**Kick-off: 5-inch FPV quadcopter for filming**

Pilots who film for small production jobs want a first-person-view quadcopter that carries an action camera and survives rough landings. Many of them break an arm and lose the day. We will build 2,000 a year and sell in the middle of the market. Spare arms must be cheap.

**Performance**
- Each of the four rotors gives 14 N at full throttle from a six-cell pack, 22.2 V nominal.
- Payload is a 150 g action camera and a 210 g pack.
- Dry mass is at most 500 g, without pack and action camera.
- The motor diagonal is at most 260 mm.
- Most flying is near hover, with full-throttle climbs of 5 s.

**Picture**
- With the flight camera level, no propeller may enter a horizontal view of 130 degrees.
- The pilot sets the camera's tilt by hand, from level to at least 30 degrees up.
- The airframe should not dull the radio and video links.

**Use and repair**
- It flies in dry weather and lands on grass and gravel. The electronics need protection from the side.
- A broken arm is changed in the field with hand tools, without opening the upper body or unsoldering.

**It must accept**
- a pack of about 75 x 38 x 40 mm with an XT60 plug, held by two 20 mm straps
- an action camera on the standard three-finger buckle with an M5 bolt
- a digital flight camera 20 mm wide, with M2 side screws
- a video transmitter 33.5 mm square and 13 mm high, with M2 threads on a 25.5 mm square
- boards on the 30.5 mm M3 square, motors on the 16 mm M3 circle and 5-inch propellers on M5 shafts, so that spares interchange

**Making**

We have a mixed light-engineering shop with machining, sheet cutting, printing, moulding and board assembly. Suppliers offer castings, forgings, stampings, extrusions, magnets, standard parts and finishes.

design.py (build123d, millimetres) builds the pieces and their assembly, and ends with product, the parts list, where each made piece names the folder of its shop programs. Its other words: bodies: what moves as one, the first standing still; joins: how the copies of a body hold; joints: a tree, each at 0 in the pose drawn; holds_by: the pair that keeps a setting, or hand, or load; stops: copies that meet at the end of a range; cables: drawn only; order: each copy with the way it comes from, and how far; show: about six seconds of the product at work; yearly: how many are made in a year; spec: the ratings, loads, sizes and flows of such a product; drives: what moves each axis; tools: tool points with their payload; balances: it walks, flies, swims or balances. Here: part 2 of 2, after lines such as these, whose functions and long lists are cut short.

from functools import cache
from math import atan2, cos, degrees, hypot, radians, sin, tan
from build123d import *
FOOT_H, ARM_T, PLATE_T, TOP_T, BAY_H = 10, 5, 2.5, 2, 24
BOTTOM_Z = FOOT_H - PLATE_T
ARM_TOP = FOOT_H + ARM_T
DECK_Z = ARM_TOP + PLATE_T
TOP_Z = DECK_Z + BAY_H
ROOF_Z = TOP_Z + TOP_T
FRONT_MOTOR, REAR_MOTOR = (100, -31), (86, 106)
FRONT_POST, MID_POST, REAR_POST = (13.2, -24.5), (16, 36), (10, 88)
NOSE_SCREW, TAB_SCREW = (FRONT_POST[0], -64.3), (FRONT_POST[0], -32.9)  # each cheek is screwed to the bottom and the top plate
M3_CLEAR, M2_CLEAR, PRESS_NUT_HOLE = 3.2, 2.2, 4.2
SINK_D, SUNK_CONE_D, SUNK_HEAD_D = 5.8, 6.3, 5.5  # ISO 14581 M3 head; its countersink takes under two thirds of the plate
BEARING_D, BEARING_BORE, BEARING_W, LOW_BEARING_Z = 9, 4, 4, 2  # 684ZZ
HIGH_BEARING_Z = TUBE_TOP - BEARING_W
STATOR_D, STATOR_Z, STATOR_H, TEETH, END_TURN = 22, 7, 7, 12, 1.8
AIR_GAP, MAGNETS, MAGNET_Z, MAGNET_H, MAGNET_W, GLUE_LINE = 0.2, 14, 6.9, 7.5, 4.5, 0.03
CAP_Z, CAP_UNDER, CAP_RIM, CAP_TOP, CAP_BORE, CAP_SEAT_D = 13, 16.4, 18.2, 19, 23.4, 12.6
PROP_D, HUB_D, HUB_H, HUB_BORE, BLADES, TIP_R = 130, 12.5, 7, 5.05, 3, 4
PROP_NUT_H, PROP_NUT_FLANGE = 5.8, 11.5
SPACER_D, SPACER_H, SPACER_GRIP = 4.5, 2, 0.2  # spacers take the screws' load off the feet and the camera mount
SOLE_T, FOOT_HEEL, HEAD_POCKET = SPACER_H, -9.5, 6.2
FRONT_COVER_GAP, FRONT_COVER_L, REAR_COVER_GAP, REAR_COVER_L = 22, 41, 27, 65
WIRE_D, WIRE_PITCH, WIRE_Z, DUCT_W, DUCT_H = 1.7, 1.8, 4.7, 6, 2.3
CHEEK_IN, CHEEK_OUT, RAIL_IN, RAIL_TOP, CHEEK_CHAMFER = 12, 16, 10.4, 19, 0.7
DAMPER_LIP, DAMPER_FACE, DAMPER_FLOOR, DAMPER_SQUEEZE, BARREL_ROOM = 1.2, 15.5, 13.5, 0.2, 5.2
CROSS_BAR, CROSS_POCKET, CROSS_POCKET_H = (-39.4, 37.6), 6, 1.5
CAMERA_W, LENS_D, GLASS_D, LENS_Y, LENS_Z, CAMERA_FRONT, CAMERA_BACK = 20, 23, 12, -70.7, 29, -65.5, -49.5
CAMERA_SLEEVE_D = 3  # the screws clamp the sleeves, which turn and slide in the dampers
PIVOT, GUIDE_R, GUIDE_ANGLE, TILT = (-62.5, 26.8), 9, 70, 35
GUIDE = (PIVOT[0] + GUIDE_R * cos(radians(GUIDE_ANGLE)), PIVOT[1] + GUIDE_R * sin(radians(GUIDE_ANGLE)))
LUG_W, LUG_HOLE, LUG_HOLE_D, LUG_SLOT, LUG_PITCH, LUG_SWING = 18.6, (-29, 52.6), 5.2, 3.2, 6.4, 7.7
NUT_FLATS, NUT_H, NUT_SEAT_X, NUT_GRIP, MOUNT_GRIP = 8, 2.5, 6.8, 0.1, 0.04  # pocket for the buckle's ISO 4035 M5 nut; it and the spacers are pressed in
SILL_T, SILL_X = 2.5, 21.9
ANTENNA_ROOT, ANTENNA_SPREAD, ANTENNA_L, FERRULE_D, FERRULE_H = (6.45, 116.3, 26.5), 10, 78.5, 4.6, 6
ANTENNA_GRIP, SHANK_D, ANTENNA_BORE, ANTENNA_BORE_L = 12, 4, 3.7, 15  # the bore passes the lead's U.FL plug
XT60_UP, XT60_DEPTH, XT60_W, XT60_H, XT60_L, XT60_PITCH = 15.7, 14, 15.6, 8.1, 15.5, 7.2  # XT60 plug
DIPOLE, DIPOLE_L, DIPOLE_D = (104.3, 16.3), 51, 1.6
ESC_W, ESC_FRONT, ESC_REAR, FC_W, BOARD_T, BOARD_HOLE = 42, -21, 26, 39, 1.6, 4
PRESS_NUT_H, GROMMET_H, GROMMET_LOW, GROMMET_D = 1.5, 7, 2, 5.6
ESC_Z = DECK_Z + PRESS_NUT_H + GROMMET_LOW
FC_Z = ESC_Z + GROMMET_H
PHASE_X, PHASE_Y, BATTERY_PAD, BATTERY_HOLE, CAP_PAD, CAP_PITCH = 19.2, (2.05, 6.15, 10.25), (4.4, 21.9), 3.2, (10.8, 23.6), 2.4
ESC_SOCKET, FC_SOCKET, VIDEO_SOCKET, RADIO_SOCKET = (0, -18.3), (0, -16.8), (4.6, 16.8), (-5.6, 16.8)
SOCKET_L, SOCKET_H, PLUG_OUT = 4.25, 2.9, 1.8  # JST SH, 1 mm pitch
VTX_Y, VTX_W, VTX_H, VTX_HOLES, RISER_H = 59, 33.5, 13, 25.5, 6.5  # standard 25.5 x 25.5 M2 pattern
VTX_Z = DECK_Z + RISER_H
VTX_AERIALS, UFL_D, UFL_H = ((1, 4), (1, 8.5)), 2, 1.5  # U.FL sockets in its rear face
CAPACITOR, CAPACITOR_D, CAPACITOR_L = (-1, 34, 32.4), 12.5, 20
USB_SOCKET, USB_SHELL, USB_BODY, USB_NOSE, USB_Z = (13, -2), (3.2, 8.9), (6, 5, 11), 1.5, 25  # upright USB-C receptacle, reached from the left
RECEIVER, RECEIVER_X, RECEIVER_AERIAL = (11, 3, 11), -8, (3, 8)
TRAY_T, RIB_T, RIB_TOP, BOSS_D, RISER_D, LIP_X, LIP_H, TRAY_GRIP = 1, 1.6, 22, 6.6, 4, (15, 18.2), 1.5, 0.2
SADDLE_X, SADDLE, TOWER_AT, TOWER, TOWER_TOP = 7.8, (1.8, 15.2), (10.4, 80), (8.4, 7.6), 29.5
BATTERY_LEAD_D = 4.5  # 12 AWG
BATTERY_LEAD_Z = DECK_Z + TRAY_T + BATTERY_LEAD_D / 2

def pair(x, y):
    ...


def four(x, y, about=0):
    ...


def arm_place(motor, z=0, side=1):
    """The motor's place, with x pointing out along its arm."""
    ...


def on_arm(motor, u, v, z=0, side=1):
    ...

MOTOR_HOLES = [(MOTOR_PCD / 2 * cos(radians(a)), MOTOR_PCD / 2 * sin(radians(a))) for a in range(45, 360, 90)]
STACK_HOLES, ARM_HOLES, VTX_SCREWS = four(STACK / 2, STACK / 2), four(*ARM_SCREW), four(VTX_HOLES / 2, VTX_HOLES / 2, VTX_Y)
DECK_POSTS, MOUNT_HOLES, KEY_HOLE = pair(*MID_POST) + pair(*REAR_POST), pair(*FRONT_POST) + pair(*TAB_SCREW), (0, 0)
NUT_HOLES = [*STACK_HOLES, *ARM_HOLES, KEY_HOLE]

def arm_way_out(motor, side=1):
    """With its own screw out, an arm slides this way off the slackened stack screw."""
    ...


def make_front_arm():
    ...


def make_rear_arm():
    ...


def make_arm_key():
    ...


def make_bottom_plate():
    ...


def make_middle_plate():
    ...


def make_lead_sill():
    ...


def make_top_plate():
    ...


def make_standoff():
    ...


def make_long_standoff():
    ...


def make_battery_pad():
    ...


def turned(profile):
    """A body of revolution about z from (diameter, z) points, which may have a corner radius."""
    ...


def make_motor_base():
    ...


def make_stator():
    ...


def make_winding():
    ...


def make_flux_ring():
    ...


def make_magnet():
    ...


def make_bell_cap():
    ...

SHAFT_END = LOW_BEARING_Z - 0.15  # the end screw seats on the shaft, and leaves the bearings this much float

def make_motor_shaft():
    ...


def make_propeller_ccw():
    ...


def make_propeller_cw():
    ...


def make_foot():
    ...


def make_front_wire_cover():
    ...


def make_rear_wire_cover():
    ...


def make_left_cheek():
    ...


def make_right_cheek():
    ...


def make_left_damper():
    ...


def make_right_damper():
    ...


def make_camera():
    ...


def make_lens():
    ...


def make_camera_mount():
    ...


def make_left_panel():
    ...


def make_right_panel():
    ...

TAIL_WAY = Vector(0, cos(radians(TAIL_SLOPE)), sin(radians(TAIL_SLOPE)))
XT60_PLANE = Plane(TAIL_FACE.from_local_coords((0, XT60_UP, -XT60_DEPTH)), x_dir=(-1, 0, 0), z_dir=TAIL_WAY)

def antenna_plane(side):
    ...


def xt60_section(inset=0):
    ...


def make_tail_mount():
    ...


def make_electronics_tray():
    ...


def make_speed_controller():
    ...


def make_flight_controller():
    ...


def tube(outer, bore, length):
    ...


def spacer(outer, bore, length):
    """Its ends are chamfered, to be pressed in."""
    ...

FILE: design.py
def screw(d, length, head, key, key_floor):
    """head: its (diameter, z) points from the shank to the top."""
    with BuildPart() as part:
        add(turned([(0, -length), (0.77 * d, -length), (d, 0.12 * d - length), *head, (0, head[-1][1])]))
        with BuildSketch(Plane.XY.offset(key_floor)):
            RegularPolygon(key / 2, 6, major_radius=False)
        extrude(amount=3, mode=Mode.SUBTRACT)
    return part.part


BUTTON_HEAD, WASHER_D, WASHER_T = [(5.7, 0), (5.7, 0.25), (5.2, 0.66), (4.1, 1.25), (2.6, 1.65)], 7, 0.5


@cache
def button_screw(length):
    return screw(3, length, [(3, 0), *BUTTON_HEAD], 2, 0.55)


def make_arm_screw():
    """Its captive washer keeps the tip flush with the press nut, under the motor's leads."""
    return screw(3, 12 - WASHER_T, [(3, 0), (WASHER_D, 0), (WASHER_D, WASHER_T), *[(d, z + WASHER_T) for d, z in BUTTON_HEAD]], 2, 0.55 + WASHER_T)


@cache
def cap_screw(length):
    return screw(2, length, [(2, 0), (3.8, 0), (3.8, 1.8), (3.5, 2)], 1.5, 0.9)


def make_countersunk_screw():
    return screw(3, 8, [(3, (3 - SUNK_CONE_D) / 2), (SUNK_HEAD_D, (SUNK_HEAD_D - SUNK_CONE_D) / 2), (SUNK_HEAD_D, 0)], 2.4, -1)


@cache
def pan_screw(length):
    return screw(2, length, [(2, 0), (4, 0), (4, 0.7), (3.4, 1.25), (2.4, 1.6)], 1.3, 0.65)


def nut(d, flats, height, collar=0):
    with BuildPart() as part:
        with BuildSketch():
            RegularPolygon(flats / 2, 6, major_radius=False)
        extrude(amount=height)
        bevel = flats * 0.06
        add(turned([(d, 0), (flats, 0), (flats * 1.16, bevel), (flats * 1.16, height - bevel), (flats, height), (d, height)]), mode=Mode.INTERSECT)
        if collar:
            add(turned([(d, height), (0.94 * flats, height), (0.94 * flats, height + collar - 0.6), (0.8 * flats, height + collar), (d, height + collar)]))
    return part.part


def make_propeller_nut():
    with BuildPart() as part:
        add(nut(5, NUT_FLATS, PROP_NUT_H - 1.5, 1.5))
        add(turned([(5, 0), (PROP_NUT_FLANGE, 0), (PROP_NUT_FLANGE, 0.7), (NUT_FLATS - 0.5, 1.6), (5, 1.6)]))
    return part.part


def make_press_nut():
    """Its knurl cuts into the laminate."""
    with BuildPart() as part:
        add(turned([(3, -PRESS_NUT_H), (PRESS_NUT_HOLE - 0.4, -PRESS_NUT_H), (PRESS_NUT_HOLE, 0.2 - PRESS_NUT_H), (PRESS_NUT_HOLE, 0), (6.3, 0), (6.3, PRESS_NUT_H), (3, PRESS_NUT_H)]))
        with BuildSketch():
            with PolarLocations(PRESS_NUT_HOLE / 2 - 0.05, 16):
                RegularPolygon(0.25, 4)
        extrude(amount=0.3 - PRESS_NUT_H)
    return part.part


def make_outer_ring():
    return turned([(7.6, 0), (BEARING_D, 0), (BEARING_D, BEARING_W), (7.6, BEARING_W), (7.6, BEARING_W - 0.3), (5.7, BEARING_W - 0.3), (5.7, 0.3), (7.6, 0.3)])


def make_grommet():
    neck = GROMMET_LOW + BOARD_T
    return turned([(3, 0), (GROMMET_D, 0), (GROMMET_D, GROMMET_LOW), (BOARD_HOLE, GROMMET_LOW), (BOARD_HOLE, neck), (GROMMET_D, neck), (GROMMET_D - 0.6, GROMMET_H), (3, GROMMET_H)])


def make_transmitter():
    with BuildPart() as part:
        with BuildSketch():
            Rectangle(VTX_W, VTX_W)
            chamfer(vertices(), 2)
        extrude(amount=VTX_H)
        with BuildSketch(Plane.XY.offset(VTX_H)):
            with Locations((0, 3)):
                with GridLocations(2.6, 0, 11, 1):
                    Rectangle(1.3, VTX_W - 12)
        extrude(amount=-1.5, mode=Mode.SUBTRACT)
        for side in (1, -1):
            with BuildSketch(Plane.YZ.offset(side * VTX_W / 2)):
                with Locations((-6, 4)):
                    SlotOverall(8.4, 2.6)  # USB-C
                with Locations((7, 4)):
                    Rectangle(11.5, 1.2)  # memory card
            extrude(amount=-side * 1.5, mode=Mode.SUBTRACT)
        with BuildSketch(Plane.XZ.offset(-VTX_W / 2)):
            with Locations(*VTX_AERIALS):
                Circle(UFL_D / 2)
        extrude(amount=-UFL_H)
        with BuildSketch():
            with Locations(*four(VTX_HOLES / 2, VTX_HOLES / 2)):
                Circle(1)  # M2
        extrude(amount=4, mode=Mode.SUBTRACT)
    return part.part


def make_receiver():
    with BuildPart() as part:
        Box(*RECEIVER, align=(Align.CENTER, Align.CENTER, Align.MIN))
        fillet(part.edges().filter_by(Axis.Z), 0.8)
        with BuildSketch(Plane.XZ.offset(-RECEIVER[1] / 2)):
            with Locations(RECEIVER_AERIAL):
                Circle(UFL_D / 2)
        extrude(amount=-UFL_H)
    return part.part


def make_usb_port():
    mouth_plane = Plane.YZ.offset(USB_BODY[0] / 2 + USB_NOSE)
    with BuildPart() as part:
        Box(*USB_BODY)
        fillet(part.edges().filter_by(Axis.Z), 0.5)
        with BuildSketch(mouth_plane):
            SlotOverall(*USB_SHELL[::-1], rotation=90)
        extrude(amount=-USB_NOSE)
        with BuildSketch(mouth_plane):
            SlotOverall(8.3, 2.6, rotation=90)
            Rectangle(0.7, 6.7, mode=Mode.SUBTRACT)
        extrude(amount=-6.2, mode=Mode.SUBTRACT)
    return part.part


def make_dipole():
    tip = DIPOLE_L / 2
    half = [(0, -tip), (1.6, -tip), (2.4, 0.6 - tip), (2.4, 6 - tip), (DIPOLE_D, 7 - tip), (DIPOLE_D, -3), (3.6, -3)]
    return turned(half + [(d, -z) for d, z in half[::-1]])


def make_capacitor():
    with BuildPart() as part:
        Cylinder(CAPACITOR_D / 2, CAPACITOR_L)
        fillet(part.edges().filter_by(GeomType.CIRCLE), 0.8)
    return part.part


def make_xt60():
    with BuildPart() as part:
        extrude(xt60_section(), XT60_L)
        with BuildSketch(Plane.XY.offset(XT60_L)):
            add(xt60_section(0.8))
        extrude(amount=-7.5, mode=Mode.SUBTRACT)
        with Locations(*pair(XT60_PITCH / 2, 0)):
            Hole(1.75, XT60_L)
    return part.part


def make_xt60_pin():
    return turned([(0, -3.5), (4.2, -3.5), (4.2, 0), (3.5, 0), (3.5, XT60_L - 1.5), (2.4, XT60_L - 0.7), (0, XT60_L - 0.7)])


def make_antenna_ferrule():
    barbs = [point for z in (-ANTENNA_GRIP, 2 - ANTENNA_GRIP) for point in ((SHANK_D - 0.6, z), (SHANK_D, z + 1.4), (SHANK_D, z + 2))]
    return turned([(0, -ANTENNA_GRIP), *barbs[:-1], (SHANK_D, 0.3), (FERRULE_D, 0.3), (FERRULE_D, FERRULE_H), (0, FERRULE_H)])


def make_antenna_stem():
    return turned([(0, FERRULE_H), (4.3, FERRULE_H), (4.1, FERRULE_H + 3), (2.6, FERRULE_H + 8), (2.6, ANTENNA_L - 9), (0, ANTENNA_L - 9)])


def make_antenna_cap():
    return turned([(0, ANTENNA_L - 9), (4.5, ANTENNA_L - 9), (8.4, ANTENNA_L - 8.2), (9.2, ANTENNA_L - 7.2), (9.2, ANTENNA_L - 0.8), (8, ANTENNA_L), (0, ANTENNA_L)])


def socket(ways):  # its mouth faces -y
    with BuildPart() as part:
        Box(ways + 2, SOCKET_L, SOCKET_H, align=(Align.CENTER, Align.CENTER, Align.MIN))
        with Locations((0, -1, SOCKET_H / 2)):
            Box(ways + 0.6, SOCKET_L, 1.9, mode=Mode.SUBTRACT)
    return part.part


def plug(ways):
    with BuildPart() as part:
        with Locations((0, -0.5, SOCKET_H / 2)):
            Box(ways + 0.64, SOCKET_L - 1, 1.9)
        with Locations((0, -(SOCKET_L + PLUG_OUT) / 2, SOCKET_H / 2)):
            Box(ways + 1.8, PLUG_OUT, 2.6)
    return part.part


# Rotors in the flight controller's order: motor, side, hand (props out), angle of the first blade
ROTORS = [(REAR_MOTOR, -1, 1, 12), (FRONT_MOTOR, -1, -1, -2), (REAR_MOTOR, 1, -1, 59), (FRONT_MOTOR, 1, 1, 60)]
STATORS = [arm_place(motor, ARM_TOP, side) for motor, side, _, _ in ROTORS]
BELLS = [Location((side * motor[0], motor[1], ARM_TOP), (0, 0, angle)) for motor, side, _, angle in ROTORS]
UNDER = Rot(180, 0, 0)
TURNED_OVER = Pos(0, 0, ARM_TOP) * Rot(0, 180, 0)
SOCKETS = [Pos(*ESC_SOCKET, ESC_Z + BOARD_T), Pos(*FC_SOCKET, FC_Z + BOARD_T), *[Pos(*at, FC_Z + BOARD_T) * Rot(0, 0, 180) for at in (VIDEO_SOCKET, RADIO_SOCKET, USB_SOCKET)]]

if __name__ == "__main__":
    front_arm, rear_arm, post, long_post, press_nut = make_front_arm(), make_rear_arm(), make_standoff(), make_long_standoff(), make_press_nut()
    base, stator, winding, ring, magnet, cap, shaft = make_motor_base(), make_stator(), make_winding(), make_flux_ring(), make_magnet(), make_bell_cap(), make_motor_shaft()
    outer_ring, inner_ring, washer, end_screw = make_outer_ring(), tube(5.6, BEARING_BORE, BEARING_W), tube(5, 2.2, 0.3), pan_screw(5)
    ccw, cw, prop_nut, foot, collar = make_propeller_ccw(), make_propeller_cw(), make_propeller_nut(), make_foot(), spacer(SPACER_D, 3.1, SPACER_H)
    front_cover, rear_cover, sunk_screw, grommet, stack_nut = make_front_wire_cover(), make_rear_wire_cover(), make_countersunk_screw(), make_grommet(), nut(3, 5.5, 2.4, 1.6)
    riser, pin, ferrule, stem, antenna_cap, socket_8, plug_8 = spacer(RISER_D, M2_CLEAR, RISER_H), make_xt60_pin(), make_antenna_ferrule(), make_antenna_stem(), make_antenna_cap(), socket(8), plug(8)
    socket_4, plug_4, sleeve, arm_screw = socket(4), plug(4), tube(CAMERA_SLEEVE_D, 2.1, DAMPER_FLOOR - CAMERA_W / 2), make_arm_screw()
    sill = make_lead_sill()
    assembly = Compound(children=[
        Pos(0, 0, BOTTOM_Z) * make_bottom_plate(),  # Bottom plate-1
        Pos(0, 0, FOOT_H) * make_arm_key(),  # Arm key-1
        *[place * front_arm for place in (TURNED_OVER, Pos(0, 0, FOOT_H))],  # Front arm
        *[place * rear_arm for place in (TURNED_OVER, Pos(0, 0, FOOT_H))],  # Rear arm
        Pos(0, 0, ARM_TOP) * make_middle_plate(),  # Middle plate-1
        *[Pos(x, 0, DECK_Z) * sill for x in (SILL_X, -SILL_X - SILL_T)],  # Lead sill
        *[Pos(*at, DECK_Z) * press_nut for at in NUT_HOLES],  # Press nut
        *[Pos(*at, BOTTOM_Z) * UNDER * button_screw(30) for at in STACK_HOLES],  # Stack screw
        *[Pos(*at, BOTTOM_Z) * UNDER * arm_screw for at in [*ARM_HOLES, KEY_HOLE]],  # Arm screw
        *[Pos(*at, DECK_Z) * post for at in DECK_POSTS],  # Standoff
        Pos(-CHEEK_IN, *CROSS_BAR) * Rot(0, 90, 0) * post,  # Standoff-5
        *[Pos(*at, FOOT_H) * long_post for at in pair(*FRONT_POST)],  # Long standoff
        *[Pos(*at, ARM_TOP) * UNDER * button_screw(8) for at in DECK_POSTS],  # Frame screw
        *[Pos(*at, BOTTOM_Z) * UNDER * button_screw(8) for at in pair(*FRONT_POST)],  # Frame screw
        *[Pos(s * (CHEEK_OUT - CROSS_POCKET_H), *CROSS_BAR) * Rot(0, s * 90, 0) * button_screw(8) for s in (1, -1)],  # Frame screw
        *[Pos(*at, BOTTOM_Z) * UNDER * button_screw(8) for at in pair(*NOSE_SCREW)],  # Frame screw
        Pos(0, 0, TOP_Z) * make_top_plate(),  # Top plate-1
        *[Pos(*at, ROOF_Z + (SUNK_CONE_D - SINK_D) / 2) * sunk_screw for at in DECK_POSTS],  # Top screw
        Pos(0, 0, ROOF_Z) * make_battery_pad(),  # Battery pad-1
        Pos() * make_left_panel(),  # Left panel-1
        Pos() * make_right_panel(),  # Right panel-1
        Pos() * make_left_cheek(),  # Left cheek-1
        Pos() * make_right_cheek(),  # Right cheek-1
        Pos() * make_left_damper(),  # Left damper-1
        Pos() * make_right_damper(),  # Right damper-1
        Pos() * make_camera(),  # Camera-1
        Plane((0, LENS_Y + 2, LENS_Z), z_dir=(0, -1, 0)).location * make_lens(),  # Lens-1
        *[Pos(s * CAMERA_W / 2, *at) * Rot(0, s * 90, 0) * sleeve for s in (1, -1) for at in (PIVOT, GUIDE)],  # Camera sleeve
        *[Pos(s * DAMPER_FLOOR, *at) * Rot(0, s * 90, 0) * cap_screw(6) for s in (1, -1) for at in (PIVOT, GUIDE)],  # Camera screw
        Pos() * make_camera_mount(),  # Camera mount-1
        *[Pos(*at, ROOF_Z) * collar for at in MOUNT_HOLES],  # Mount spacer
        *[Pos(*at, ROOF_Z + SPACER_H) * button_screw(10) for at in MOUNT_HOLES],  # Mount screw
        (Plane.YZ.offset(NUT_SEAT_X).location * Pos(*LUG_HOLE)) * nut(5, NUT_FLATS, NUT_H),  # Buckle nut-1
        Pos() * make_tail_mount(),  # Tail mount-1
        *[antenna_plane(s).location * ferrule for s in (1, -1)],  # Antenna ferrule
        *[antenna_plane(s).location * stem for s in (1, -1)],  # Antenna stem
        *[antenna_plane(s).location * antenna_cap for s in (1, -1)],  # Antenna cap
        XT60_PLANE.location * make_xt60(),  # Battery plug-1
        *[XT60_PLANE.location * Pos(*at) * pin for at in pair(XT60_PITCH / 2, 0)],  # Battery plug pin
        Pos(0, *DIPOLE) * Rot(0, 90, 0) * make_dipole(),  # Receiver antenna-1
        Pos(RECEIVER_X, TOWER_AT[1], VTX_Z) * make_receiver(),  # Receiver-1
        Pos(0, VTX_Y, VTX_Z) * make_transmitter(),  # Video transmitter-1
        *[Pos(*at, DECK_Z) * riser for at in VTX_SCREWS],  # Riser
        *[Pos(*at, ARM_TOP) * UNDER * pan_screw(12) for at in VTX_SCREWS],  # Transmitter screw
        Pos() * make_electronics_tray(),  # Electronics tray-1
        Pos(CAPACITOR) * Rot(0, 90, 0) * make_capacitor(),  # Capacitor-1
        Pos(0, 0, ESC_Z) * make_speed_controller(),  # Speed controller-1
        Pos(0, 0, FC_Z) * make_flight_controller(),  # Flight controller-1
        *[Pos(*at, z - GROMMET_LOW) * grommet for z in (ESC_Z, FC_Z) for at in STACK_HOLES],  # Grommet
        *[Pos(*at, FC_Z - GROMMET_LOW + GROMMET_H) * stack_nut for at in STACK_HOLES],  # Stack nut
        *[place * socket_8 for place in SOCKETS[:2]],  # Stack socket
        *[place * plug_8 for place in SOCKETS[:2]],  # Stack plug
        SOCKETS[2] * socket(6),  # Video socket-1
        SOCKETS[2] * plug(6),  # Video plug-1
        *[place * socket_4 for place in SOCKETS[3:]],  # Signal socket
        *[place * plug_4 for place in SOCKETS[3:]],  # Signal plug
        Pos(*TOWER_AT, USB_Z) * make_usb_port(),  # USB port-1
        *[place * base for place in STATORS],  # Motor base
        *[place * Pos(0, 0, STATOR_Z) * stator for place in STATORS],  # Stator
        *[place * Pos(0, 0, STATOR_Z) * winding for place in STATORS],  # Winding
        *[place * Pos(0, 0, z) * outer_ring for place in STATORS for z in (LOW_BEARING_Z, HIGH_BEARING_Z)],  # Bearing outer ring
        *[place * Pos(0, 0, z) * inner_ring for place in BELLS for z in (LOW_BEARING_Z, HIGH_BEARING_Z)],  # Bearing inner ring
        *[place * shaft for place in BELLS],  # Motor shaft
        *[place * cap for place in BELLS],  # Bell cap
        *[place * ring for place in BELLS],  # Flux ring
        *[place * Rot(0, 0, k * 360 / MAGNETS) * Pos(0, 0, MAGNET_Z) * magnet for place in BELLS for k in range(MAGNETS)],  # Magnet
        *[place * Pos(0, 0, SHAFT_END) * UNDER * washer for place in BELLS],  # Shaft washer
        *[place * Pos(0, 0, SHAFT_END - 0.3) * UNDER * end_screw for place in BELLS],  # Shaft screw
        *[BELLS[k] * Pos(0, 0, CAP_TOP) * ccw for k in (0, 3)],  # Propeller CCW
        *[BELLS[k] * Pos(0, 0, CAP_TOP) * cw for k in (1, 2)],  # Propeller CW
        *[place * Pos(0, 0, CAP_TOP + HUB_H) * prop_nut for place in BELLS],  # Propeller nut
        *[place * Pos(0, 0, -ARM_TOP) * foot for place in STATORS],  # Foot
        *[place * Pos(*at, -ARM_T - SOLE_T) * collar for place in STATORS for at in MOTOR_HOLES],  # Foot spacer
        *[place * Pos(*at, -ARM_T - SOLE_T) * UNDER * button_screw(10) for place in STATORS for at in MOTOR_HOLES],  # Motor screw
        *[STATORS[k] * Pos(-FRONT_COVER_GAP, 0) * front_cover for k in (1, 3)],  # Front wire cover
        *[STATORS[k] * Pos(-REAR_COVER_GAP, 0) * rear_cover for k in (0, 2)],  # Rear wire cover
    ])


def copies(name, first, last=None):
    return [f"{name}-{k}" for k in range(first, (last or first) + 1)]


def of_motor(name, n, each=1):
    return copies(name, (n - 1) * each + 1, n * each)


def lead(d, finish, points, start=None, end=None, first_on="frame"):
    """A cable through points; it leaves and arrives along start and end."""
    points = [Vector(p) for p in points]
    ways = [(b - a).normalized() for a, b in zip(points, points[1:])]
    ways = [Vector(start) if start else ways[0], *[a + b for a, b in zip(ways, ways[1:])], Vector(end) if end else ways[-1]]
    return {"d": d, "finish": finish, "through": [[first_on if k == 0 else "frame", list(p), list(w.normalized())] for k, (p, w) in enumerate(zip(points, ways))]}


def phase_lead(motor, side, k):
    """It dips under the turning bell, runs through the cover, clears the arm's nut, and rises inside the panel to its pad on top of the board."""
    way, z = (1 if motor[1] > 0 else -1), ARM_TOP + WIRE_Z
    v, (gap, length) = (1 - k) * WIRE_PITCH * -way * side, (REAR_COVER_GAP, REAR_COVER_L) if way > 0 else (FRONT_COVER_GAP, FRONT_COVER_L)
    stations = [(-8.5, z - 0.5), (-13.5, z - 1.2), (-gap, z), (-gap - 4, z), (4 - gap - length, z), (-gap - length, z)]
    run = [on_arm(motor, u, v, h, side) for u, h in stations]
    sweep = (side * PHASE_SWEEP[way][k][0], way * PHASE_SWEEP[way][k][1], PHASE_SWEEP_Z)
    return lead(WIRE_D, "black rubber", [*run, sweep] + [(side * x, way * (PHASE_Y[k] + y), h) for x, y, h in PHASE_LANDING])


def battery_lead(side, finish):
    """It lies in the tray's clips, and rises to its pad on top of the speed controller."""
    x, on_pad = side * XT60_PITCH / 2, ESC_Z + BOARD_T + BATTERY_LEAD_D / 2
    cup = XT60_PLANE.from_local_coords((-x, 0, -3.5))
    level = [(x, y, BATTERY_LEAD_Z + 0.1) for y in (86.6, VTX_Y - VTX_W / 2 + 1)] + [(side * BATTERY_PAD[0], y, on_pad) for y in (ESC_REAR, BATTERY_PAD[1])]
    cable = lead(BATTERY_LEAD_D, finish, [cup, *level], -TAIL_WAY)
    for point in cable["through"][1:]:
        point[2] = list(AHEAD)
    return cable


def capacitor_lead(side, finish):
    x, y, z = CAPACITOR
    end, pad = x + CAPACITOR_L / 2, (CAP_PAD[0] + side * CAP_PITCH / 2, CAP_PAD[1], ESC_Z + BOARD_T)
    return lead(0.8, finish, [(end, y, z + side * 2.5), (end + 3.8 + side * 0.2, y - 3, z - 0.4 + side * 2.5), (pad[0] + 0.5, pad[1] + 1.4, z - 4.6 + side * 1.2), pad], LEFT, DOWN)


def antenna_lead(side):
    """It passes under the battery lead, and rises between the two."""
    root, (x, z) = antenna_plane(side), VTX_AERIALS[side < 0]
    route = [(side * 3.9, 102.9, 17.7), (side * 2.1, 95.5, 18.5), (side * 0.7, 90, 19.3), (side * 0.7, 85.5, 24), (x, VTX_Y + VTX_W / 2 + UFL_H, VTX_Z + z)]
    return lead(1.1, "black rubber", [root.from_local_coords((0, 0, -ANTENNA_GRIP)), *route], -root.z_dir, AHEAD)


def side_lead(side, first, last, start, end):
    """A four-core lead that runs outside the middle standoff, and along the transmitter behind the panel."""
    return lead(1.6, "black rubber", [*first, *[(side * x, y, z) for x, y, z in SIDE_ROUTE], *last], start, end)


def cores(cable, d=0.7):
    """The lead as its four wires, which lie in a square."""
    return [{"d": d, "finish": HARNESS_COLOURS[min(k, 2)], "through": [[on, list(Vector(at) + Vector(way[1], -way[0]).normalized() * u + Vector(0, 0, v)), way] for on, at, way in cable["through"]]}
            for k, (u, v) in enumerate(four(d / 2, d / 2))]


def harness(ways, colours, route, start, end):
    return [lead(0.8, colours[min(k, 2)], [(x + start[1] * ((ways - 1) / 2 - k), y, z) for x, y, z in route], start, end) for k in range(ways)]


def mouth(n):
    return tuple((SOCKETS[n] * Pos(0, -SOCKET_L / 2 - PLUG_OUT, SOCKET_H / 2)).position)


def motor_steps(n):
    """Builds motor n aside, then screws it to its arm with the foot. Its rotor is spun first, and trimmed to grade G6.3 with balancing compound inside the cap"""
    down, up = {"from": [0, 0, -1], "travel": 40}, {"from": [0, 0, 1], "travel": 40}
    rotor = [{"put": of_motor("Bell cap", n)}, {"put": of_motor("Motor shaft", n), **down}, {"put": of_motor("Flux ring", n), **down}, {"put": of_motor("Magnet", n, MAGNETS), **down}]
    lower, upper = ({"put": [f"Bearing outer ring-{k}", f"Bearing inner ring-{k}"], **way} for k, way in ((2 * n - 1, down), (2 * n, up)))
    # A sleeve through the empty lower seat backs the upper inner ring as the shaft goes in; the lower bearing follows under a punch that bears on both its rings.
    motor = [{"put": of_motor("Motor base", n)}, upper, {"put": of_motor("Stator", n) + of_motor("Winding", n), **up}, {"group": f"rotor {n}", "steps": rotor},
             {"put": [f"@rotor {n}"], **up}, lower, {"put": of_motor("Shaft washer", n), **down}, {"put": of_motor("Shaft screw", n), **down}]
    return [{"group": f"motor {n}", "steps": motor}, {"put": [f"@motor {n}"], **up},
            {"group": f"foot {n}", "steps": [{"put": of_motor("Foot", n)}, {"put": of_motor("Foot spacer", n, 4), **up}]}, {"put": [f"@foot {n}"], **down}, {"put": of_motor("Motor screw", n, 4), **down}]


def put(names, way=(0, 0, 1), travel=50):
    return {"put": names, "from": list(way), "travel": travel}


def made(folder, material, finish, **more):
    return {"folder": folder, "material": material, "finish": finish, **more}


def bought(name, finish, material, grams, **more):
    return {"bought": name, "finish": finish, "material": material, "grams": grams, **more}


def thread(male, d, pitch, start, end):
    return {"male": male, "d": d, "pitch": pitch, "from": list(start), "to": list(end)}


DOWN, LEFT, RIGHT, AHEAD, BEHIND = (0, 0, -1), (1, 0, 0), (-1, 0, 0), (0, -1, 0), (0, 1, 0)
CARBON, ALLOY, BLACK, SHELL = ("phenolic laminate", "#1d1d1f plastic"), ("aluminium 7075-T6", "#1c1c1e paint"), "#161617 plastic", "#2b2b2d plastic"
STATOR_UNIT, CAMERA_UNIT = "wound stator 2207, 12 slots, 1860 rpm/V, 25.2 V 40 A", "digital FPV camera 20 mm, with coaxial lead"
ANTENNA_UNIT, PLUG_UNIT = "5.8 GHz antenna with coaxial lead", "XT60 plug, male, 60 A"
ROTOR_NAMES = [f"rotor {n}" for n in range(1, 5)]
PROPELLERS = ["Propeller CCW-1", "Propeller CW-1", "Propeller CW-2", "Propeller CCW-2"]
HARNESS_COLOURS, OVER_CAPACITOR = ("red rubber", "black rubber", "white rubber"), CAPACITOR[2] + CAPACITOR_D / 2 + 1.2
VTX_PORT_Y, VTX_TOP = VTX_Y - VTX_W / 2 + 4, VTX_Z + VTX_H
# Ways of the leads on the left side
PHASE_SWEEP_Z = 20.9
PHASE_SWEEP = {-1: [(30.4, 18.5), (28.7, 20.8), (29.3, 25.4)], 1: [(31.3, 19.7), (29.9, 22.7), (28.4, 25.7)]}  # front and rear arm
PHASE_LANDING = [(25, 12.4, 20.7), (23, 9.1, 21), (21.7, 4.1, 23.4), (20.8, 2.1, 23.8), (PHASE_X + 0.3, -0.5, ESC_Z + BOARD_T + WIRE_D / 2)]
SIDE_ROUTE = [(21.3, 36, 32), (18.3, 50, 33.2), (18.3, 68.7, 33.2)]
LOCKED_THREADS = [mates for screws, holders in (
    (copies("Stack screw", 1, 4) + copies("Arm screw", 1, 5), copies("Press nut", 1, 9)),
    (copies("Frame screw", 1, 7), copies("Standoff", 1, 4) + copies("Long standoff", 1, 2) + ["Standoff-5"]),  # a standoff is locked at one end, so that its other screw comes out alone
    (copies("Frame screw", 9, 10) + copies("Mount screw", 3, 4), ["Left cheek-1", "Right cheek-1"] * 2),
    (copies("Motor screw", 1, 16), sorted(copies("Motor base", 1, 4) * 4)),
    (copies("Shaft screw", 1, 4), copies("Motor shaft", 1, 4)),
    (copies("Camera screw", 1, 4), ["Camera-1"] * 4),
    (copies("Transmitter screw", 1, 4), ["Video transmitter-1"] * 4)) for mates in zip(screws, holders)]

product = {
    "name": "5-inch armoured FPV quadcopter, deadcat",
    "yearly": 2000,
    "pieces": {
        "Bottom plate": made("bottom_plate", *CARBON),
        "Middle plate": made("middle_plate", *CARBON),
        "Top plate": made("top_plate", *CARBON),
        "Front arm": made("front_arm", *CARBON),
        "Rear arm": made("rear_arm", *CARBON),
        "Arm key": made("arm_key", *CARBON),
        "Standoff": made("standoff", "aluminium 6061-T6", ALLOY[1]),
        "Long standoff": made("long_standoff", "aluminium 6061-T6", ALLOY[1]),
        "Left cheek": made("left_cheek", *ALLOY),
        "Right cheek": made("right_cheek", *ALLOY),
        "Left damper": made("left_damper", "silicone", "#222224 rubber"),
        "Right damper": made("right_damper", "silicone", "#222224 rubber"),
        "Camera mount": made("camera_mount", "PA6-GF30", "#202022 plastic"),
        "Left panel": made("left_panel", "PC", SHELL),
        "Right panel": made("right_panel", "PC", SHELL),
        "Tail mount": made("tail_mount", "TPU", SHELL),
        "Electronics tray": made("electronics_tray", "TPU", BLACK),
        "Battery pad": made("battery_pad", "rubber EPDM", "#454547 rubber"),
        "Lead sill": made("lead_sill", "rubber EPDM", "#222224 rubber"),
        "Foot": made("foot", "TPU", "#d01f2b plastic"),
        "Front wire cover": made("front_wire_cover", "PVC", BLACK),
        "Rear wire cover": made("rear_wire_cover", "PVC", BLACK),
        "Propeller CCW": made("propeller_ccw", "PC", "#626264 plastic"),
        "Propeller CW": made("propeller_cw", "PC", "#626264 plastic"),
        "Motor base": made("motor_base", *ALLOY),
        "Bell cap": made("bell_cap", *ALLOY),
        "Flux ring": made("flux_ring", "mild steel S235", "#1c1c1e paint"),
        "Motor shaft": made("motor_shaft", "alloy steel 42CrMo4", "zinc steel"),
        "Speed controller": made("speed_controller", "FR4", BLACK),
        "Flight controller": made("flight_controller", "FR4", BLACK),
        "Stator": bought(STATOR_UNIT, "#3c5a46 paint", "electrical steel M270-35A", 8),
        "Winding": bought(STATOR_UNIT, "copper", "copper", 5.5),
        "Magnet": bought("arc magnet N52SH 7.5 x 4.5 x 1.4", "nickel", "NdFeB", 0.35),
        "Bearing outer ring": {"bought": "BEARING 684"},
        "Bearing inner ring": {"bought": "BEARING 684"},
        "Shaft washer": {"bought": "ISO7089 M2"},
        "Shaft screw": {"bought": "ISO7045 M2x5"},
        "Propeller nut": bought("low flange lock nut M5 with nylon insert", "#4a4a4e paint", "mild steel S235", 1.9, threads=[thread(False, 5, 0.8, (0, 0, 0), (0, 0, PROP_NUT_H))]),
        "Buckle nut": {"bought": "ISO4035 M5"},
        "Arm screw": bought("button head screw M3 x 12 with captive washer", "blackened steel", "bolt steel 23MnB4", 0.9, threads=[thread(True, 3, 0.5, (0, 0, 0), (0, 0, WASHER_T - 12))]),
        "Stack screw": bought("button head screw M3 x 30, threaded to the head", "blackened steel", "bolt steel 23MnB4", 1.7, threads=[thread(True, 3, 0.5, (0, 0, 0), (0, 0, -30))]),
        "Press nut": bought("knurled press nut M3 for laminate", "blackened steel", "mild steel S235", 0.36, threads=[thread(False, 3, 0.5, (0, 0, -PRESS_NUT_H), (0, 0, PRESS_NUT_H))]),
        "Stack nut": {"bought": "ISO10511 M3"},
        **{name: {"bought": standard, "finish": "blackened steel"} for name, standard in (
            ("Frame screw", "ISO7380 M3x8"), ("Motor screw", "ISO7380 M3x10"), ("Mount screw", "ISO7380 M3x10"),
            ("Camera screw", "ISO4762 M2x6"), ("Transmitter screw", "ISO7045 M2x12"))},
        "Top screw": bought("countersunk screw M3 x 8 with 5.5 head, ISO 14581", "zinc steel", "bolt steel 23MnB4", 0.45, threads=[thread(True, 3, 0.5, (0, 0, -2), (0, 0, -8))]),
        **dict.fromkeys(("Foot spacer", "Mount spacer"), bought("spacer 4.5 x 3.1 x 2", "aluminium", "aluminium 6061-T6", 0.05)),
        "Camera sleeve": bought("spacer 3 x 2.1 x 3.5", "blackened steel", "mild steel S235", 0.1),
        "Riser": bought("spacer 4 x 2.2 x 6.5", "aluminium", "aluminium 6061-T6", 0.15),
        "Grommet": bought("board grommet M3 x 7", "red rubber", "silicone", 0.12),

        "Camera": bought(CAMERA_UNIT, "#2a2a2c paint", "aluminium 6061-T6", 9, threads=[thread(False, 2, 0.4, (s * CAMERA_W / 2, *at), (s * (CAMERA_W / 2 - 3.5), *at)) for s in (1, -1) for at in (PIVOT, GUIDE)]),
        "Lens": bought(CAMERA_UNIT, "#12121c plastic", "glass", 0.6),
        "Video transmitter": bought("digital video transmitter 5.8 GHz, 7.4 to 26.4 V", "#3a3a3d paint", "aluminium 6061-T6", 25,
                                    threads=[thread(False, 2, 0.4, (*at, 0), (*at, 4)) for at in four(VTX_HOLES / 2, VTX_HOLES / 2)]),
        "Antenna ferrule": bought(ANTENNA_UNIT, "brass", "brass C360", 1.2),
        "Antenna stem": bought(ANTENNA_UNIT, "black rubber", "PVC", 1.1),
        "Antenna cap": bought(ANTENNA_UNIT, "#c4202e plastic", "PC", 0.7),
        "Receiver": bought("radio receiver 2.4 GHz, 5 V, in heat shrink", BLACK, "FR4", 0.6),
        "Receiver antenna": bought("T antenna 2.4 GHz with coaxial lead", BLACK, "PVC", 0.7),
        "USB port": bought("USB-C extension lead, its receptacle overmoulded", BLACK, "PA6", 0.9),
        "Battery plug": bought(PLUG_UNIT, "#e3b81c plastic", "PA6", 1.3),
        "Battery plug pin": bought(PLUG_UNIT, "gold", "brass C360", 1.1),
        "Capacitor": bought("electrolytic capacitor 1000 uF 35 V low ESR, 12.5 x 20", BLACK, "aluminium", 3.8),
        **{f"{use} {half}": bought(f"JST SH {half}, {ways} ways", "#e8e2d0 plastic", "PA6", 0.03 * ways) for use, ways in (("Stack", 8), ("Video", 6), ("Signal", 4)) for half in ("socket", "plug")},
    },
    "bodies": {
        "frame": ["Bottom plate-1"],
        **{name: [PROPELLERS[n - 1], *of_motor("Magnet", n, MAGNETS), *of_motor("Bearing inner ring", n, 2),
                  *[f"{piece}-{n}" for piece in ("Motor shaft", "Bell cap", "Flux ring", "Shaft washer", "Shaft screw", "Propeller nut")]] for n, name in enumerate(ROTOR_NAMES, 1)},
        "camera": ["Camera-1", "Lens-1", *copies("Camera sleeve", 1, 4), *copies("Camera screw", 1, 4)],
    },
    "joins": [
        *[[nut_copy, "Middle plate-1", "press"] for nut_copy in copies("Press nut", 1, 9)],
        *[join for n in range(1, 5) for join in (
            [f"Stator-{n}", f"Motor base-{n}", "glue"], [f"Motor shaft-{n}", f"Bell cap-{n}", "press"],
            *[[*fit, how] for fit in [(f"Bell cap-{n}", f"Flux ring-{n}"), *[(ring_copy, f"Motor base-{n}") for ring_copy in of_motor("Bearing outer ring", n, 2)]]
              for how in ("press", "glue")],  # light fits, with retaining compound
            *[[ring_copy, f"Motor shaft-{n}", "press"] for ring_copy in of_motor("Bearing inner ring", n, 2)],  # a push fit, from which the rotor is drawn by hand
            *[[magnet_copy, f"Flux ring-{n}", "glue"] for magnet_copy in of_motor("Magnet", n, MAGNETS)])],
        *[[*mates, "glue"] for mates in LOCKED_THREADS],  # a dry thread-locking patch, which a key undoes
        *[[f"{end} wire cover-{k}", f"{end} arm-{k}", "glue"] for end in ("Front", "Rear") for k in (1, 2)],  # double-sided tape
        ["Battery pad-1", "Top plate-1", "glue"],  # double-sided tape
        *[[held, "Middle plate-1", "glue"] for held in copies("Lead sill", 1, 2)],  # contact adhesive
        *[[held, f"Foot-{n}", "press"] for n in range(1, 5) for held in of_motor("Foot spacer", n, 4)],
        *[[held, "Camera mount-1", "press"] for held in (*copies("Mount spacer", 1, 4), "Buckle nut-1")],
        *[[held, "Electronics tray-1", "press"] for held in (*copies("Riser", 1, 4), "USB port-1")],
        ["Receiver-1", "Electronics tray-1", "clamp"],  # between the soft jaws of its tower
        *[[held, "Tail mount-1", "press"] for held in ("Antenna ferrule-1", "Antenna ferrule-2", "Battery plug-1")],
        ["Battery plug-1", "Tail mount-1", "glue"],  # bonded against the 40 N that unplugging takes
        ["Receiver antenna-1", "Tail mount-1", "snap"],
        ["Capacitor-1", "Electronics tray-1", "snap"],
        ["Stack socket-1", "Speed controller-1", "solder"],
        *[[held, "Flight controller-1", "solder"] for held in ("Stack socket-2", "Video socket-1", "Signal socket-1", "Signal socket-2")],
        *[[f"{use} plug-{k}", f"{use} socket-{k}", "press"] for use, k in (("Stack", 1), ("Stack", 2), ("Video", 1), ("Signal", 1), ("Signal", 2))],  # friction lock
    ],
    "joints": [
        *[{"name": name, "type": "hinge", "on": "frame", "moves": name, "at": list(place.position), "axis": [0, 0, 1]} for name, place in zip(ROTOR_NAMES, BELLS)],
        {"name": "camera tilt", "type": "hinge", "on": "frame", "moves": "camera", "at": [0, *PIVOT], "axis": [-1, 0, 0], "range": [0, TILT], "holds_by": ["Left damper-1", "Camera-1"]},  # both dampers press on it
    ],
    "stops": [{"joint": "camera tilt", "at": angle, "between": ["Camera sleeve-2", "Left damper-1"]} for angle in (0, TILT)],
    "drives": [{"joint": name, "by": [f"Stator-{n}", f"Flux ring-{n}"], "rated": 0.1, "peak": 0.2, "speed": 180000, "brake": False} for n, name in enumerate(ROTOR_NAMES, 1)],
    "tools": [{"on": "Camera mount-1", "at": [0, *LUG_HOLE], "payload_kg": 0.15}, {"on": "Battery pad-1", "at": [0, 30, ROOF_Z + 22], "payload_kg": 0.21}],  # action camera and pack
    "balances": True,
    # Rails: VBAT 22.2 V (25.2 full) from a six-cell pack at the XT60 plug, 12 AWG to the speed controller, with the 1000 uF capacitor across it. It carries 10 A in a hover
    #   and 160 A at full throttle, which empties the pack in 30 s; plug and leads are the class's own, and bear that for the 5 s of a climb.
    #   10 V 0.1 A and 3.3 V 0.1 A on the speed controller feed its gate drivers and processors. On the flight controller, 15 V 1 A feeds the video transmitter,
    #   and 5 V 1 A and 3.3 V 0.3 A feed the board itself and the receiver.
    # Motors 1 to 4, 20 A rated and 40 A peak: one bridge of six 40 V, 1.8 milliohm MOSFETs each on the speed controller, by three 20 AWG leads through the wire cover;
    #   commutated from back-EMF, braked electrically. Two 0.3 milliohm, 6 W shunts carry the return, at 1.9 W each at full throttle.
    # Stack harness, 8 ways: VBAT through a 1.5 A fuse, ground, current signal, one spare, four throttle signals. Video harness, 6 ways: 15 V, grounds, serial pair, radio bus.
    # Receiver lead, 4 ways: 5 V, ground, serial pair. Camera and antennas: coaxial leads to the transmitter. Gyro and barometer sit on the flight controller.
    # USB lead, 4 ways: from the flight controller to the port behind the transmitter, since the side panels close the stack in; diodes keep its 5 V off VBAT.
    # Stop: the radio's arming switch, or loss of its signal, cuts all four bridges; pulling the XT60 plug isolates them. The pack and its straps are the pilot's, and are not fitted.
    # Protection: the motor rail has no fuse, as is usual on such craft; a 5 kW suppressor diode holds a 40 A surge to 35 V, and the flight controller watches current and pack voltage.
    #   Settings: the flight controller eases the throttle back after 5 s at full, and the speed controller shuts off a jammed motor.
    "cables": [
        *[phase_lead(motor, side, k) for motor, side, _, _ in ROTORS for k in range(3)],
        battery_lead(1, "red rubber"), battery_lead(-1, "black rubber"), capacitor_lead(1, "red rubber"), capacitor_lead(-1, "black rubber"),
        *harness(8, HARNESS_COLOURS, [mouth(0), *[(0, mouth(0)[1] - 3, z) for z in (mouth(0)[2] + 1.5, mouth(1)[2] - 2)], mouth(1)], AHEAD, BEHIND),
        *harness(6, HARNESS_COLOURS, [mouth(2), (VIDEO_SOCKET[0], CAPACITOR[1] - 7.5, CAPACITOR[2] + 3), (VIDEO_SOCKET[0], CAPACITOR[1], OVER_CAPACITOR), (VIDEO_SOCKET[0], VTX_PORT_Y, VTX_TOP)],
                 BEHIND, (0, 1, -0.7)),
        *cores(side_lead(-1, [mouth(3), (-7.1, 24.5, 31.2), (-17.7, 29.4, 31.9)], [(-18.7, 75.8, 33), (-16.7, 78.9, 33), (RECEIVER_X - RECEIVER[0] / 2, TOWER_AT[1], 33)], BEHIND, LEFT)),
        side_lead(1, [mouth(4), (19.6, 15, 31.3)], [(16.8, 76.2, 33.3), (*TOWER_AT, USB_Z + USB_BODY[2] / 2)], BEHIND, (-1, 0.4, -1.2)),
        lead(2, "black rubber", [(0, CAMERA_BACK, LENS_Z - 2), (-1, -40, 23.5), (-1.5, -32, 27), (-1.5, -24, 34.5), (-1.5, -12, 35.5), (-1.5, 20, 35.5), (-1.5, CAPACITOR[1], OVER_CAPACITOR),
                                 (-1.5, VTX_PORT_Y, VTX_TOP)], (0, 1, -0.5), (0, 1, -0.7), "camera"),
        antenna_lead(1), antenna_lead(-1),
        lead(1.1, "black rubber", [(RECEIVER_X + RECEIVER_AERIAL[0], TOWER_AT[1] + RECEIVER[1] / 2 + UFL_H, VTX_Z + RECEIVER_AERIAL[1]), (-1.3, 89.5, 29), (0, 93.5, 23.5), (0, 98.5, 19.2),
                                   (0, DIPOLE[0] - 1.7, DIPOLE[1] + 0.6)], BEHIND),
    ],
    "order": [
        {"put": ["Bottom plate-1"]}, put(["Arm key-1"]),
        {"group": "deck", "steps": [{"put": ["Middle plate-1"]}, put(copies("Press nut", 1, 9)), put(copies("Standoff", 1, 4)), put(copies("Frame screw", 1, 4), DOWN), put(copies("Lead sill", 1, 2))]},
        put(["@deck"]), put(["Arm screw-5"], DOWN), put(copies("Stack screw", 1, 4), DOWN),  # these hold the plates in line, and guide the arms' forks
        *[put([f"{end} arm-{k}"], arm_way_out(motor, side), 40) for end, motor in (("Front", FRONT_MOTOR), ("Rear", REAR_MOTOR)) for k, side in ((1, -1), (2, 1))],
        put(copies("Arm screw", 1, 4), DOWN), put(copies("Long standoff", 1, 2)), put(copies("Frame screw", 5, 6), DOWN),
        *[step for n in range(1, 5) for step in motor_steps(n)],
        put(copies("Front wire cover", 1, 2) + copies("Rear wire cover", 1, 2)),
        {"group": "tray", "steps": [{"put": ["Electronics tray-1"]}, put(copies("Riser", 1, 4)), put(["Receiver-1", "USB port-1"])]}, put(["@tray"]),
        {"group": "speed controller", "steps": [{"put": ["Speed controller-1"]}, put(["Stack socket-1"]), put(copies("Grommet", 1, 4)), put(["Stack plug-1"], AHEAD, 10)]},
        put(["@speed controller"]),
        {"group": "tail", "steps": [{"put": ["Tail mount-1"]}, put(["Battery plug-1", *copies("Battery plug pin", 1, 2)], TAIL_WAY),  # the plug comes with its leads
                                    *[put([f"Antenna {part}-{k}" for part in ("ferrule", "stem", "cap")], antenna_plane(s).z_dir) for k, s in ((1, 1), (2, -1))], put(["Receiver antenna-1"], DOWN)]},
        put(["@tail"]), put(["Capacitor-1"]),  # battery, motor and capacitor leads are soldered from above, while the board lies open
        {"group": "flight controller", "steps": [{"put": ["Flight controller-1"]}, put(["Stack socket-2", "Video socket-1", *copies("Signal socket", 1, 2)]),
                                                 put(["Video plug-1", *copies("Signal plug", 1, 2)], BEHIND, 6), put(copies("Grommet", 5, 8))]},
        put(["@flight controller"]), put(copies("Stack nut", 1, 4)), put(["Stack plug-2"], AHEAD, 10),
        put(["Video transmitter-1"]), put(copies("Transmitter screw", 1, 4), DOWN),
        {"group": "cage", "steps": [{"put": ["Camera-1", "Lens-1"]}, put(["Left damper-1"], LEFT), put(["Right damper-1"], RIGHT),
                                    *[put(copies(name, k, k + 1), way) for k, way in ((1, LEFT), (3, RIGHT)) for name in ("Camera sleeve", "Camera screw")],
                                    {"group": "left side", "steps": [{"put": ["Left cheek-1"]}, put(["Standoff-5"], RIGHT), put(["Frame screw-7"], LEFT)]},
                                    put(["@left side"], LEFT), put(["Right cheek-1"], RIGHT), put(["Frame screw-8"], RIGHT)]},
        put(["@cage"]), put(copies("Frame screw", 9, 10), DOWN), put(["Left panel-1", "Right panel-1"]),
        {"group": "roof", "steps": [{"put": ["Top plate-1"]}, put(["Battery pad-1"])]}, put(["@roof"]), put(copies("Top screw", 1, 4)),
        {"group": "mount", "steps": [{"put": ["Camera mount-1"]}, put(copies("Mount spacer", 1, 4)), put(["Buckle nut-1"], LEFT)]}, put(["@mount"]), put(copies("Mount screw", 1, 4)),
        put(PROPELLERS), put(copies("Propeller nut", 1, 4)),
    ],
    "show": [
        {"move": {"camera tilt": TILT}, "seconds": 1},
        {"move": {"camera tilt": 20}, "seconds": 0.5},
        *[{"move": {name: rotor[2] * 360 * count for name, rotor, count in zip(ROTOR_NAMES, ROTORS, turns)}, "seconds": 1.2, "steady": True}
          for turns in ((1, 1, 1, 1), (4, 4, 4, 4), (8, 7, 8, 7), (12, 10, 11, 11))],
    ],
    "spec": {"grams": 450,
             "volts": 22.2,
             "loads": [{"on": f"Bell cap-{n}", "newtons": 14, "way": [0, 0, 1]} for n in (1, 2)]},  # full thrust on a rear and a front arm; the left side mirrors them
}
